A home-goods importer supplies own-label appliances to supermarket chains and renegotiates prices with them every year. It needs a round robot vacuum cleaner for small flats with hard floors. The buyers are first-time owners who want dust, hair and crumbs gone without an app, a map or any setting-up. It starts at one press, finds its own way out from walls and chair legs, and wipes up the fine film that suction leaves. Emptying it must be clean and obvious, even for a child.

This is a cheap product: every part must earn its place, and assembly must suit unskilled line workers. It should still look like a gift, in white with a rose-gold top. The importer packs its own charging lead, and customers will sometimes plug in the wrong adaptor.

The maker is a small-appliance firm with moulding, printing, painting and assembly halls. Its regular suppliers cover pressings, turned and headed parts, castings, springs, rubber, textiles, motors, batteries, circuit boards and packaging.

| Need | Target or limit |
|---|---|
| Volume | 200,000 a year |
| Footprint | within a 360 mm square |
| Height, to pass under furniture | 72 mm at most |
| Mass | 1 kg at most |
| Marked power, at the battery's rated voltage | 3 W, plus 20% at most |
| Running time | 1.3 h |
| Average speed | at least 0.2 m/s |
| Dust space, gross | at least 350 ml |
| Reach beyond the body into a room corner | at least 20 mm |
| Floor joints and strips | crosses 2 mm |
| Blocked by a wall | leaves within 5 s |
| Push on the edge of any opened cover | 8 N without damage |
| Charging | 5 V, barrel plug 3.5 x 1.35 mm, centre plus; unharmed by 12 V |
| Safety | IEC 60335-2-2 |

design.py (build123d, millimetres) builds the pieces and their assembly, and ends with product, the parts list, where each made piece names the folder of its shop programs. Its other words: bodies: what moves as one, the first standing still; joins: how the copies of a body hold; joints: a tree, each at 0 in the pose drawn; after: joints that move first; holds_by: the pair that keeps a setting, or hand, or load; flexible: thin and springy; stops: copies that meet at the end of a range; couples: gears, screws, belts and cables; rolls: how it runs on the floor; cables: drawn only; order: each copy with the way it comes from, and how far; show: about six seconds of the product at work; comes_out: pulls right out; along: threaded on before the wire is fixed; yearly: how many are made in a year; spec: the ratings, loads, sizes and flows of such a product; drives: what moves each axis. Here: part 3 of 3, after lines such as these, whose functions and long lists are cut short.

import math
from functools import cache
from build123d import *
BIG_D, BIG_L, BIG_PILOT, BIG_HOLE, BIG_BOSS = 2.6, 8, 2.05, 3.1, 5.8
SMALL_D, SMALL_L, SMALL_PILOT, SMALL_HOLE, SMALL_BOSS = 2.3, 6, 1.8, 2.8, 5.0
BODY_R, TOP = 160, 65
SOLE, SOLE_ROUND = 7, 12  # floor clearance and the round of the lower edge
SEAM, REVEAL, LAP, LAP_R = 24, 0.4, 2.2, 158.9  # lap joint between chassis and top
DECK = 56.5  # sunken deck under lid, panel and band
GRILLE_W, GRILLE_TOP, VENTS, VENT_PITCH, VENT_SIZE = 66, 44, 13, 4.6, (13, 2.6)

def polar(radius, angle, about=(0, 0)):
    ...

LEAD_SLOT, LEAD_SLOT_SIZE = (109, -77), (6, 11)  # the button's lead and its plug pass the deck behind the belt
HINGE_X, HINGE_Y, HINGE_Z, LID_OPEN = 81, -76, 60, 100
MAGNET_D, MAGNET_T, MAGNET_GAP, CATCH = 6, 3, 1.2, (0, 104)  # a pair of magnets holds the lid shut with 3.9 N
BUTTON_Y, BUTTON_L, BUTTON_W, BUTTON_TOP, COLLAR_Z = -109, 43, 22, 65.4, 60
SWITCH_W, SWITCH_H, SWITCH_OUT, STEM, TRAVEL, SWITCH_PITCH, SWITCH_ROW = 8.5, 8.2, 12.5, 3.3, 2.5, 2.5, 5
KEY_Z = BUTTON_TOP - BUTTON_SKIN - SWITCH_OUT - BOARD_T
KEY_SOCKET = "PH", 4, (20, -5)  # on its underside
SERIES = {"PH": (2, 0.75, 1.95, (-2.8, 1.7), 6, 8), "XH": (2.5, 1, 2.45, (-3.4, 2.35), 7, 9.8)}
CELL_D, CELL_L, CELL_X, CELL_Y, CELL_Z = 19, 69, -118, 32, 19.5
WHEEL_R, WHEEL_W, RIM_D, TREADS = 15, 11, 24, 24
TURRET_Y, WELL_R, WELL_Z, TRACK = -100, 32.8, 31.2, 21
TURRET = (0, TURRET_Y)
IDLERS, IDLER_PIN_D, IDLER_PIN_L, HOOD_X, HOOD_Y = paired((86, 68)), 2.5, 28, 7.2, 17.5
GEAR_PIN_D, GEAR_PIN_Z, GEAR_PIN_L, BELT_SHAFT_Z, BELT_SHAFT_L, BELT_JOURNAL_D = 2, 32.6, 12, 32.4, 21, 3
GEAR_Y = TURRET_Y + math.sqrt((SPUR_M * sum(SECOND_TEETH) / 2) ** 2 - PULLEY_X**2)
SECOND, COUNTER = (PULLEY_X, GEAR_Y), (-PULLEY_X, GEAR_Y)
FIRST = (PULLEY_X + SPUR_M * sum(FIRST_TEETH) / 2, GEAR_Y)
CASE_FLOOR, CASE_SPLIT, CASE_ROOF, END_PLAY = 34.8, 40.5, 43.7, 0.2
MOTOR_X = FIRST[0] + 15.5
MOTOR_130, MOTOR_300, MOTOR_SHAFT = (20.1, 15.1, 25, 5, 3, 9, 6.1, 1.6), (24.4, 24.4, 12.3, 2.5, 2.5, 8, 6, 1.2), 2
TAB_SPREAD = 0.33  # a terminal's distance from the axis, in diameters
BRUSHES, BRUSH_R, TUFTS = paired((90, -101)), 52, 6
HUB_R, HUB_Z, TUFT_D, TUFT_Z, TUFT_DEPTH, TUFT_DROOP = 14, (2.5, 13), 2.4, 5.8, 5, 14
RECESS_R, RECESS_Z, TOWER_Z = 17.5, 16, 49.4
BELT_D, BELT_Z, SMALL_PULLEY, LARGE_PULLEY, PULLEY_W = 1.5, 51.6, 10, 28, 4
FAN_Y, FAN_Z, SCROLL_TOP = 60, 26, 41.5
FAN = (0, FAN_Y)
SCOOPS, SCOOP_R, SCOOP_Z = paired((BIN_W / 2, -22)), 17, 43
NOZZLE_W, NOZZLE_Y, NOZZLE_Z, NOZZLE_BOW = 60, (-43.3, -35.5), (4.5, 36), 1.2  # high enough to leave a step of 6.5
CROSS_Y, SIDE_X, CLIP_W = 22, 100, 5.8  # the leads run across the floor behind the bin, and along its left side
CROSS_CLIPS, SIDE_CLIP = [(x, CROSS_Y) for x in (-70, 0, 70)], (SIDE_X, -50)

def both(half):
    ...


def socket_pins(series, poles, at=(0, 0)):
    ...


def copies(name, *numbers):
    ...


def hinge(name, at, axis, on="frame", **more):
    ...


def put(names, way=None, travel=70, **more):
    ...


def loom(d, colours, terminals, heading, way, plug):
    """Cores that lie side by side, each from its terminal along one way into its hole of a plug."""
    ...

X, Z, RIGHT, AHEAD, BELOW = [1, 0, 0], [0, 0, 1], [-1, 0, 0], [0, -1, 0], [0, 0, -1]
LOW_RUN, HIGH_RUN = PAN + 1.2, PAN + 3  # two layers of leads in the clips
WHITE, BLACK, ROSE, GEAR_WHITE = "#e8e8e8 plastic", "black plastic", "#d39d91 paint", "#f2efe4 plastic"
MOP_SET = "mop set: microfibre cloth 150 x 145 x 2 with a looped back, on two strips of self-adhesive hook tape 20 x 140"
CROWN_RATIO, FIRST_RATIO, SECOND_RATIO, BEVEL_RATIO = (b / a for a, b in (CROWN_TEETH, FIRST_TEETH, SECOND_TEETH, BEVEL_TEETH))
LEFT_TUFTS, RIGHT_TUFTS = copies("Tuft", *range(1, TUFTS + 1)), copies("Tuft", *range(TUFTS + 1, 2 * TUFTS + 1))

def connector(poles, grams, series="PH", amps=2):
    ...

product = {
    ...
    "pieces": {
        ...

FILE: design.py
        "Button socket": connector(4, 0.22), "Button plug": connector(4, 0.18),
        "Belt": {"bought": "round rubber drive belt 1.5 mm, endless, 214 long", "material": "rubber NBR", "finish": "white rubber", "grams": 0.46, "flexible": True},
        "Tuft": {"bought": "tuft of nylon brush filament 0.25 mm, 43 long, with its anchor wire", "material": "PA6", "finish": BLACK, "grams": 0.2, "flexible": True},
        "Magnet": {"bought": f"MAGNET {MAGNET_D}x{MAGNET_T}"},
        "Hook pad": {"bought": MOP_SET, "material": "nylon", "finish": "white fabric", "grams": 1.2},
        "Mop cloth": {"bought": MOP_SET, "material": "fabric", "finish": "white fabric", "grams": 7},
        "Counter washer": {"bought": "ISO7089 M2.5"},
        "Gear pin": {"bought": f"ISO2338 {GEAR_PIN_D}x{GEAR_PIN_L}"},
        "Idler pin": {"bought": f"ISO2338 {IDLER_PIN_D}x{IDLER_PIN_L}"},
        "Motor screw": {"bought": "ISO7045 M2x4"},
        **{f"{name} screw": {"bought": f"TAPPING {BIG_D}x{BIG_L}"} for name in ("Shell", "Fan", "Strap", "Board")},
        **{f"{name} screw": {"bought": f"TAPPING {SMALL_D}x{SMALL_L}"} for name in ("Deck", "Gearbox", "Turret", "Brush", "Intake")},
    },
    "bodies": {
        "frame": ["Chassis-1"],
        "lid": ["Lid-1", "Magnet-1"],
        "button": ["Button cap-1", "Switch stem-1"],
        "bin": ["Dust bin-1", "Bin cover-1", "Filter frame-1", "Filter-1"],
        "fan": ["Impeller-1", "Fan motor shaft-1"],
        "drive rotor": ["Drive motor shaft-1", "Motor pinion-1"],
        "crown gear": ["Crown gear-1"],
        "second gear": ["Second gear-1", "Belt shaft-1", "Pulley gear-1"],
        "counter gear": ["Counter gear-1"],
        "upright shaft": ["Output gear-1", "Upright shaft-1", "Bevel wheel-1"],
        "turret": ["Turret-1", "Turret cap-1", *copies("Turret screw", 1, 2)],
        "drive wheels": ["Axle-1", "Bevel pinion-1", *copies("Wheel hub", 1, 2), *copies("Tyre", 1, 2)],
        "left idler": ["Idler hub-1", "Tyre-3"],
        "right idler": ["Idler hub-2", "Tyre-4"],
        "left brush": ["Brush pulley-1", "Brush hub-1", "Brush screw-1", *LEFT_TUFTS],
        "right brush": ["Brush pulley-2", "Brush hub-2", "Brush screw-2", *RIGHT_TUFTS],
    },
    "joins": [
        ["Button cap-1", "Switch stem-1", "press"],
        ["Bin cover-1", "Dust bin-1", "snap"],
        ["Filter-1", "Filter frame-1", "glue"],
        ["Impeller-1", "Fan motor shaft-1", "press"],
        ["Fan seal-1", "Scroll cover-1", "glue"],
        ["Motor pinion-1", "Drive motor shaft-1", "press"],
        ["Gear pin-1", "Gearbox case-1", "press"],
        *[[gear, "Belt shaft-1", "press"] for gear in ("Second gear-1", "Pulley gear-1")],
        *[[gear, "Upright shaft-1", "press"] for gear in ("Output gear-1", "Bevel wheel-1")],
        *[[piece, "Axle-1", "press"] for piece in ("Bevel pinion-1", "Wheel hub-1", "Wheel hub-2")],
        *[[tyre, hub, "press"] for tyre, hub in zip(copies("Tyre", 1, 2, 3, 4), copies("Wheel hub", 1, 2) + copies("Idler hub", 1, 2))],  # stretched on
        *[[pin, "Chassis-1", "snap"] for pin in copies("Idler pin", 1, 2)],
        *[[tuft, hub, "press"] for tufts, hub in ((LEFT_TUFTS, "Brush hub-1"), (RIGHT_TUFTS, "Brush hub-2")) for tuft in tufts],  # doubled over an anchor wire and driven in
        ["Suppressor-1", "Drive motor-1", "solder"], ["Suppressor-2", "Fan motor-1", "solder"],
        *[[part, "Main board-1", "solder"] for part in ("Charging contacts-1", "Drive socket-1", "Motor socket-1", "Cell socket-1", "Button socket-1")],
        *[[part, "Button board-1", "solder"] for part in ("Switch-1", "Button socket-2")],
        ["Cell pad-1", "Cell strap-1", "glue"],
        ["Magnet-1", "Lid-1", "glue"], ["Magnet-2", "Top shell-1", "glue"],  # unlike poles face each other
        *[[pad, "Chassis-1", "glue"] for pad in copies("Hook pad", 1, 2)],
    ],
    "joints": [
        # Shaft, turret and axle are a differential: the shaft turns the wheels, and swivels the turret when they are blocked.
        # The turret runs on the shaft, whose friction therefore helps it round.
        hinge("upright shaft", (*TURRET, CASE_FLOOR), Z),
        hinge("turret", (*TURRET, WELL_Z - 3), Z, on="upright shaft"),
        hinge("drive wheels", (*TURRET, WHEEL_R), X, on="turret"),
        hinge("second gear", (*SECOND, CASE_SPLIT), Z),
        hinge("crown gear", (*FIRST, CASE_SPLIT), Z),
        hinge("drive rotor", (MOTOR_X, GEAR_Y, CASE_SPLIT), X),
        hinge("counter gear", (*COUNTER, BELT_Z), Z),
        hinge("left brush", (*BRUSHES[0], RECESS_Z), Z),
        hinge("right brush", (*BRUSHES[1], RECESS_Z), Z),
        hinge("fan", (*FAN, FAN_Z), Z),
        hinge("left idler", (*IDLERS[0], WHEEL_R), X),
        hinge("right idler", (*IDLERS[1], WHEEL_R), X),
        hinge("lid", (0, HINGE_Y, HINGE_Z), X, range=[0, LID_OPEN]),  # the magnets hold it shut; open, it stands past centre
        {"name": "button", "type": "slide", "on": "frame", "moves": "button", "at": [0, BUTTON_Y, BUTTON_TOP], "axis": BELOW, "range": [0, TRAVEL]},
        {"name": "bin", "type": "slide", "on": "frame", "moves": "bin", "at": [0, SCOOPS[0][1], DECK], "axis": Z, "range": [0, 70], "after": {"lid": LID_OPEN}, "comes_out": True, "holds_by": "hand"},
    ],
    "stops": [
        {"joint": "lid", "at": 0, "between": ["Lid-1", "Top shell-1"]},
        {"joint": "lid", "at": LID_OPEN, "between": ["Lid-1", "Front panel-1"]},
        {"joint": "button", "at": 0, "between": ["Switch stem-1", "Switch-1"]},
        {"joint": "button", "at": TRAVEL, "between": ["Switch stem-1", "Switch-1"]},
        {"joint": "bin", "at": 0, "between": ["Dust bin-1", "Top shell-1"]},
    ],
    "couples": [
        {"follows": "turret", "drive": "drive wheels", "ratio": -BEVEL_RATIO, "between": ["Bevel pinion-1", "Bevel wheel-1"]},
        {"follows": "second gear", "drive": "upright shaft", "ratio": -SECOND_RATIO, "between": ["Second gear-1", "Output gear-1"]},
        {"follows": "crown gear", "drive": "second gear", "ratio": -FIRST_RATIO, "between": ["Crown gear-1", "Second gear-1"]},
        {"follows": "drive rotor", "drive": "crown gear", "ratio": CROWN_RATIO, "between": ["Motor pinion-1", "Crown gear-1"]},
        {"follows": "counter gear", "drive": "second gear", "ratio": -1, "between": ["Counter gear-1", "Pulley gear-1"]},
        {"follows": "left brush", "drive": "second gear", "between": ["Brush pulley-1", "Pulley gear-1"], "belt": "Belt-1"},
        {"follows": "right brush", "drive": "counter gear", "between": ["Brush pulley-2", "Counter gear-1"], "belt": "Belt-2"},
    ],
    "drives": [
        {"joint": "upright shaft", "by": ["Drive motor-1", "Drive motor shaft-1"], "rated": 0.04, "peak": 0.19, "speed": 744},
        {"joint": "fan", "by": ["Fan motor-1", "Fan motor shaft-1"], "rated": 0.001, "peak": 0.004, "speed": 54000},
    ],
    # Rails. VIN: 5 V 0.5 A from the charging socket, through a 1.1 A polyfuse, a Schottky diode and a cut-off at 6 V to the TP4056 charger.
    #        BAT: 3.7 V from the cell, 0.9 A running and 1.8 A at a start, behind the cell's own protection board and a 1.5 A polyfuse.
    # Cell and its thermistor: 3-core lead to the cell plug.
    # Drive motor (0.52 A at its rated torque, 1.9 A stalled): its own 0.75 A polyfuse, AO3400A low-side switch and flyback diode, 2-core lead to the drive plug (XH, 3 A).
    # Fan motor (0.42 A, 1.4 A stalled): a second AO3400A and diode, which come on 40 ms later, and a shunt; 2-core lead to the smaller motor plug (PH, 2 A).
    # Button: feeds both gates, so that it stops both motors; 4-core lead, which also carries the lamps.
    # Stops: a plug in the charging socket, a rail under 2.9 V or a jammed fan cuts both motors, until the button is let out and pressed again.
    "cables": [
        *loom(1, ("red", "black", "white"), [(CELL_X + x, CELL_Y - CELL_L / 2, CELL_Z + 4) for x in (2, 0, -2)], AHEAD,
              [(CELL_X + 9, -10, 19), (-98, 2, 13), (-88, 18, 11), *[(x, CROSS_Y, LOW_RUN) for x in (-78, -70, 0, 70, 77)], (87, 25, 14), (95, 28, 28), (106, 29, 38)], "cell"),
        *loom(1, ("red", "black"), [(x, FAN_Y - 1, FAN_Z - MOTOR_300[2] - 1.2) for x in both(MOTOR_300[0] * TAB_SPREAD)[::-1]], AHEAD,
              [(4, 40, HIGH_RUN), (18, CROSS_Y + 2, HIGH_RUN), (36, CROSS_Y, HIGH_RUN), (68, CROSS_Y, HIGH_RUN), (75, CROSS_Y, HIGH_RUN), (86, 20, 16), (95, 18, 28), (108, 15, 36), (121, 10, 37)], "fan"),
        *loom(1, ("red", "black"), [(MOTOR_X + MOTOR_130[2] + MOTOR_130[4], GEAR_Y + y, CASE_SPLIT + 0.7) for y in both(MOTOR_130[0] * TAB_SPREAD)[::-1]], X,
              [(80, -78, 34), (92, -69, 18), (SIDE_X - 1, -59, LOW_RUN + 0.5), (*SIDE_CLIP, LOW_RUN), (SIDE_X + 1, -38, 12), (106, -20, 28), (112, -5, 39)], "drive"),
        # The button's lead lies on the deck, above the belts. Its loop on the floor lets the top lie beside the chassis while it is plugged in
        *loom(0.8, ("red", "yellow", "blue", "black"), [(x, BUTTON_Y + y, KEY_Z - SERIES["PH"][-1]) for x, y in socket_pins(*KEY_SOCKET)], BELOW,
              [(20, -120, 36), (20, -125, 42), (25, -121, 51), (30, -120.5, 57.5), (37, -117, 59), (48, -109, 58), (72, -96, 57.5), (98, -89, 58), (106, -81, 58.5), (*LEAD_SLOT, DECK - 2),
               (110, -74, 43), (111, -66, 28), (112, -52, 13), (113, -32, LOW_RUN), (119, -24, LOW_RUN), (125, -32, LOW_RUN), (125, -52, LOW_RUN), (131, -60, LOW_RUN + 0.5),
               (137, -52, 13), (136, -38, 22), (128, -20, 32), (131, -3, 38)], "button"),
    ],
    "rolls": {"along": AHEAD, "wheels": [["drive wheels", "Tyre-1"], ["drive wheels", "Tyre-2"], ["left idler", "Tyre-3"], ["right idler", "Tyre-4"]], "driven_by": "drive wheels"},
    "order": [
        put(["Chassis-1"]),
        {"group": "gearbox", "steps": [
            put(["Gearbox case-1"]),
            put(["Gear pin-1"], Z, 20),
            {"group": "output", "steps": [put(["Upright shaft-1"]), put(["Output gear-1"], Z, 20)]}, put(["@output"], Z, 35),
            put(["Crown gear-1"], Z, 20),
            {"group": "second", "steps": [put(["Belt shaft-1"]), put(["Second gear-1"], BELOW, 20)]}, put(["@second"], Z, 25),
            {"group": "motor", "steps": [put(["Drive motor-1", "Drive motor shaft-1"]), put(["Motor pinion-1"], RIGHT, 15), put(["Suppressor-1"], X, 10)]}, put(["@motor"], Z, 30),
            put(["Gearbox cover-1"], Z, 25),
            put(copies("Gearbox screw", 1, 2, 3), Z, 20),
            put(["Pulley gear-1"], Z, 15), put(["Counter gear-1"], Z, 15), put(["Counter washer-1"], Z, 10), put(["Gearbox screw-4"], Z, 15)]},
        put(["@gearbox"], Z, 45),
        put(copies("Gearbox screw", 5, 6, 7), Z, 25),
        put(["Turret-1"], BELOW, 35), put(["Bevel wheel-1"], BELOW, 30),
        {"group": "axle", "steps": [
            put(["Axle-1"]), put(["Bevel pinion-1"], RIGHT, 25),
            put(["Wheel hub-1"], X, 20), put(["Wheel hub-2"], RIGHT, 20), put(["Tyre-1"], X, 20), put(["Tyre-2"], RIGHT, 20)]},
        put(["@axle"], BELOW, 35), put(["Turret cap-1"], BELOW, 20), put(copies("Turret screw", 1, 2), BELOW, 20),
        *[step for n in (1, 2) for step in (
            {"group": f"idler {n}", "steps": [put([f"Idler hub-{n}"]), put([f"Tyre-{n + 2}"], X, 20), put([f"Idler pin-{n}"], X, 30)]},
            put([f"@idler {n}"], BELOW, 35))],
        put(["Scraper lip-1"], Z, 60), put(["Intake frame-1"], Z, 55), put(copies("Intake screw", 1, 2, 3), Z, 55),
        put(copies("Brush pulley", 1, 2), Z, 55),
        *[step for n, tufts in ((1, LEFT_TUFTS), (2, RIGHT_TUFTS)) for step in (
            {"group": f"brush {n}", "steps": [put([f"Brush hub-{n}"]), *[put([tuft], [*polar(math.cos(math.radians(TUFT_DROOP)), 360 * k / TUFTS), -math.sin(math.radians(TUFT_DROOP))], 12) for k, tuft in enumerate(tufts)]]},
            put([f"@brush {n}"], BELOW, 25))],
        put(copies("Brush screw", 1, 2), BELOW, 20),
        put(["Belt-1"], in_place="wound"), put(["Belt-2"], in_place="wound"),  # endless, and stretched over their pulleys
        {"group": "fan unit", "steps": [
            put(["Fan motor-1", "Fan motor shaft-1"]), put(["Suppressor-2"], BELOW, 10), put(["Fan plate-1"], Z, 15),
            put(copies("Motor screw", 1, 2), Z, 15), put(["Impeller-1"], Z, 15)]},
        put(["@fan unit"], Z, 55), put(["Scroll cover-1"], Z, 35), put(copies("Fan screw", 1, 2, 3, 4), Z, 40), put(["Fan seal-1"], Z, 20),
        {"group": "main board", "steps": [put(["Main board-1"]), put(["Charging socket-1", "Charging contacts-1"], Z, 15), put(["Drive socket-1", "Motor socket-1", "Cell socket-1", "Button socket-1"], Z, 15)]},
        put(["@main board"], Z, 45), put(copies("Board screw", 1, 2), Z, 45),
        put(["Cell-1"], Z, 50),
        {"group": "strap", "steps": [put(["Cell strap-1"]), put(["Cell pad-1"], BELOW, 15)]}, put(["@strap"], Z, 40), put(copies("Strap screw", 1, 2), Z, 45),
        put(["Drive plug-1", "Motor plug-1", "Cell plug-1"], Z, 40),
        put(["Exhaust grille-1"], Z, 35),
        {"group": "top", "steps": [
            put(["Top shell-1"]), put(["Magnet-2"], Z, 15),
            {"group": "bin", "steps": [
                put(["Dust bin-1"]),
                {"group": "filter", "steps": [put(["Filter frame-1"]), put(["Filter-1"], [0, 1, 0], 10)]}, put(["@filter"], Z, 50),
                put(["Bin cover-1"], Z, 15)]},
            put(["@bin"], Z, 70),
            {"group": "lid", "steps": [put(["Lid-1"]), put(["Magnet-1"], BELOW, 20)]}, put(["@lid"], Z, 25),
            {"group": "panel", "steps": [
                put(["Front panel-1"]), put(["Button cap-1"], BELOW, 20),
                {"group": "key", "steps": [put(["Button board-1"]), put(["Switch-1", "Switch stem-1"], Z, 15), put(["Button socket-2"], BELOW, 15)]}, put(["@key"], BELOW, 20),
                put(copies("Board screw", 3, 4), BELOW, 15), put(["Button plug-2"], BELOW, 15)]},
            put(["@panel"], Z, 25), put(copies("Deck screw", 5, 6, 7, 8, 9, 10), BELOW, 45),
            put(["Front band-1"], Z, 45), put(copies("Deck screw", 1, 2, 3, 4), BELOW, 45)]},
        put(["Button plug-1"], Z, 40),  # with the top lying beside the chassis
        put(["@top"], Z, 60), put(copies("Shell screw", 1, 2, 3, 4, 5, 6), BELOW, 65),
        put([*copies("Hook pad", 1, 2), "Mop cloth-1"], BELOW, 10),
    ],
    "show": [
        {"move": {"button": TRAVEL}, "seconds": 0.3},
        {"move": {"button": 1.5, "drive wheels": 900, "upright shaft": 720, "fan": 7200}, "seconds": 2, "steady": True},
        {"move": {"upright shaft": 1080, "fan": 10800}, "seconds": 1, "steady": True},
        {"move": {"drive wheels": 1440, "upright shaft": 1512, "fan": 15120}, "seconds": 1.2, "steady": True},
        {"move": {"button": 0, "lid": LID_OPEN}, "seconds": 0.8},
        {"move": {"bin": 60}, "seconds": 0.8},
    ],
    "spec": {"size": [2 * BODY_R, 2 * BODY_R, TOP], "grams": 850, "volts": 3.7, "watts": 3, "run_hours": 1.3,
             "flows": [{"of": "air", "in": [0, sum(NOZZLE_Y) / 2, SOLE], "out": [0, BODY_R - 2, (SEAM + GRILLE_TOP) / 2]}]},
}
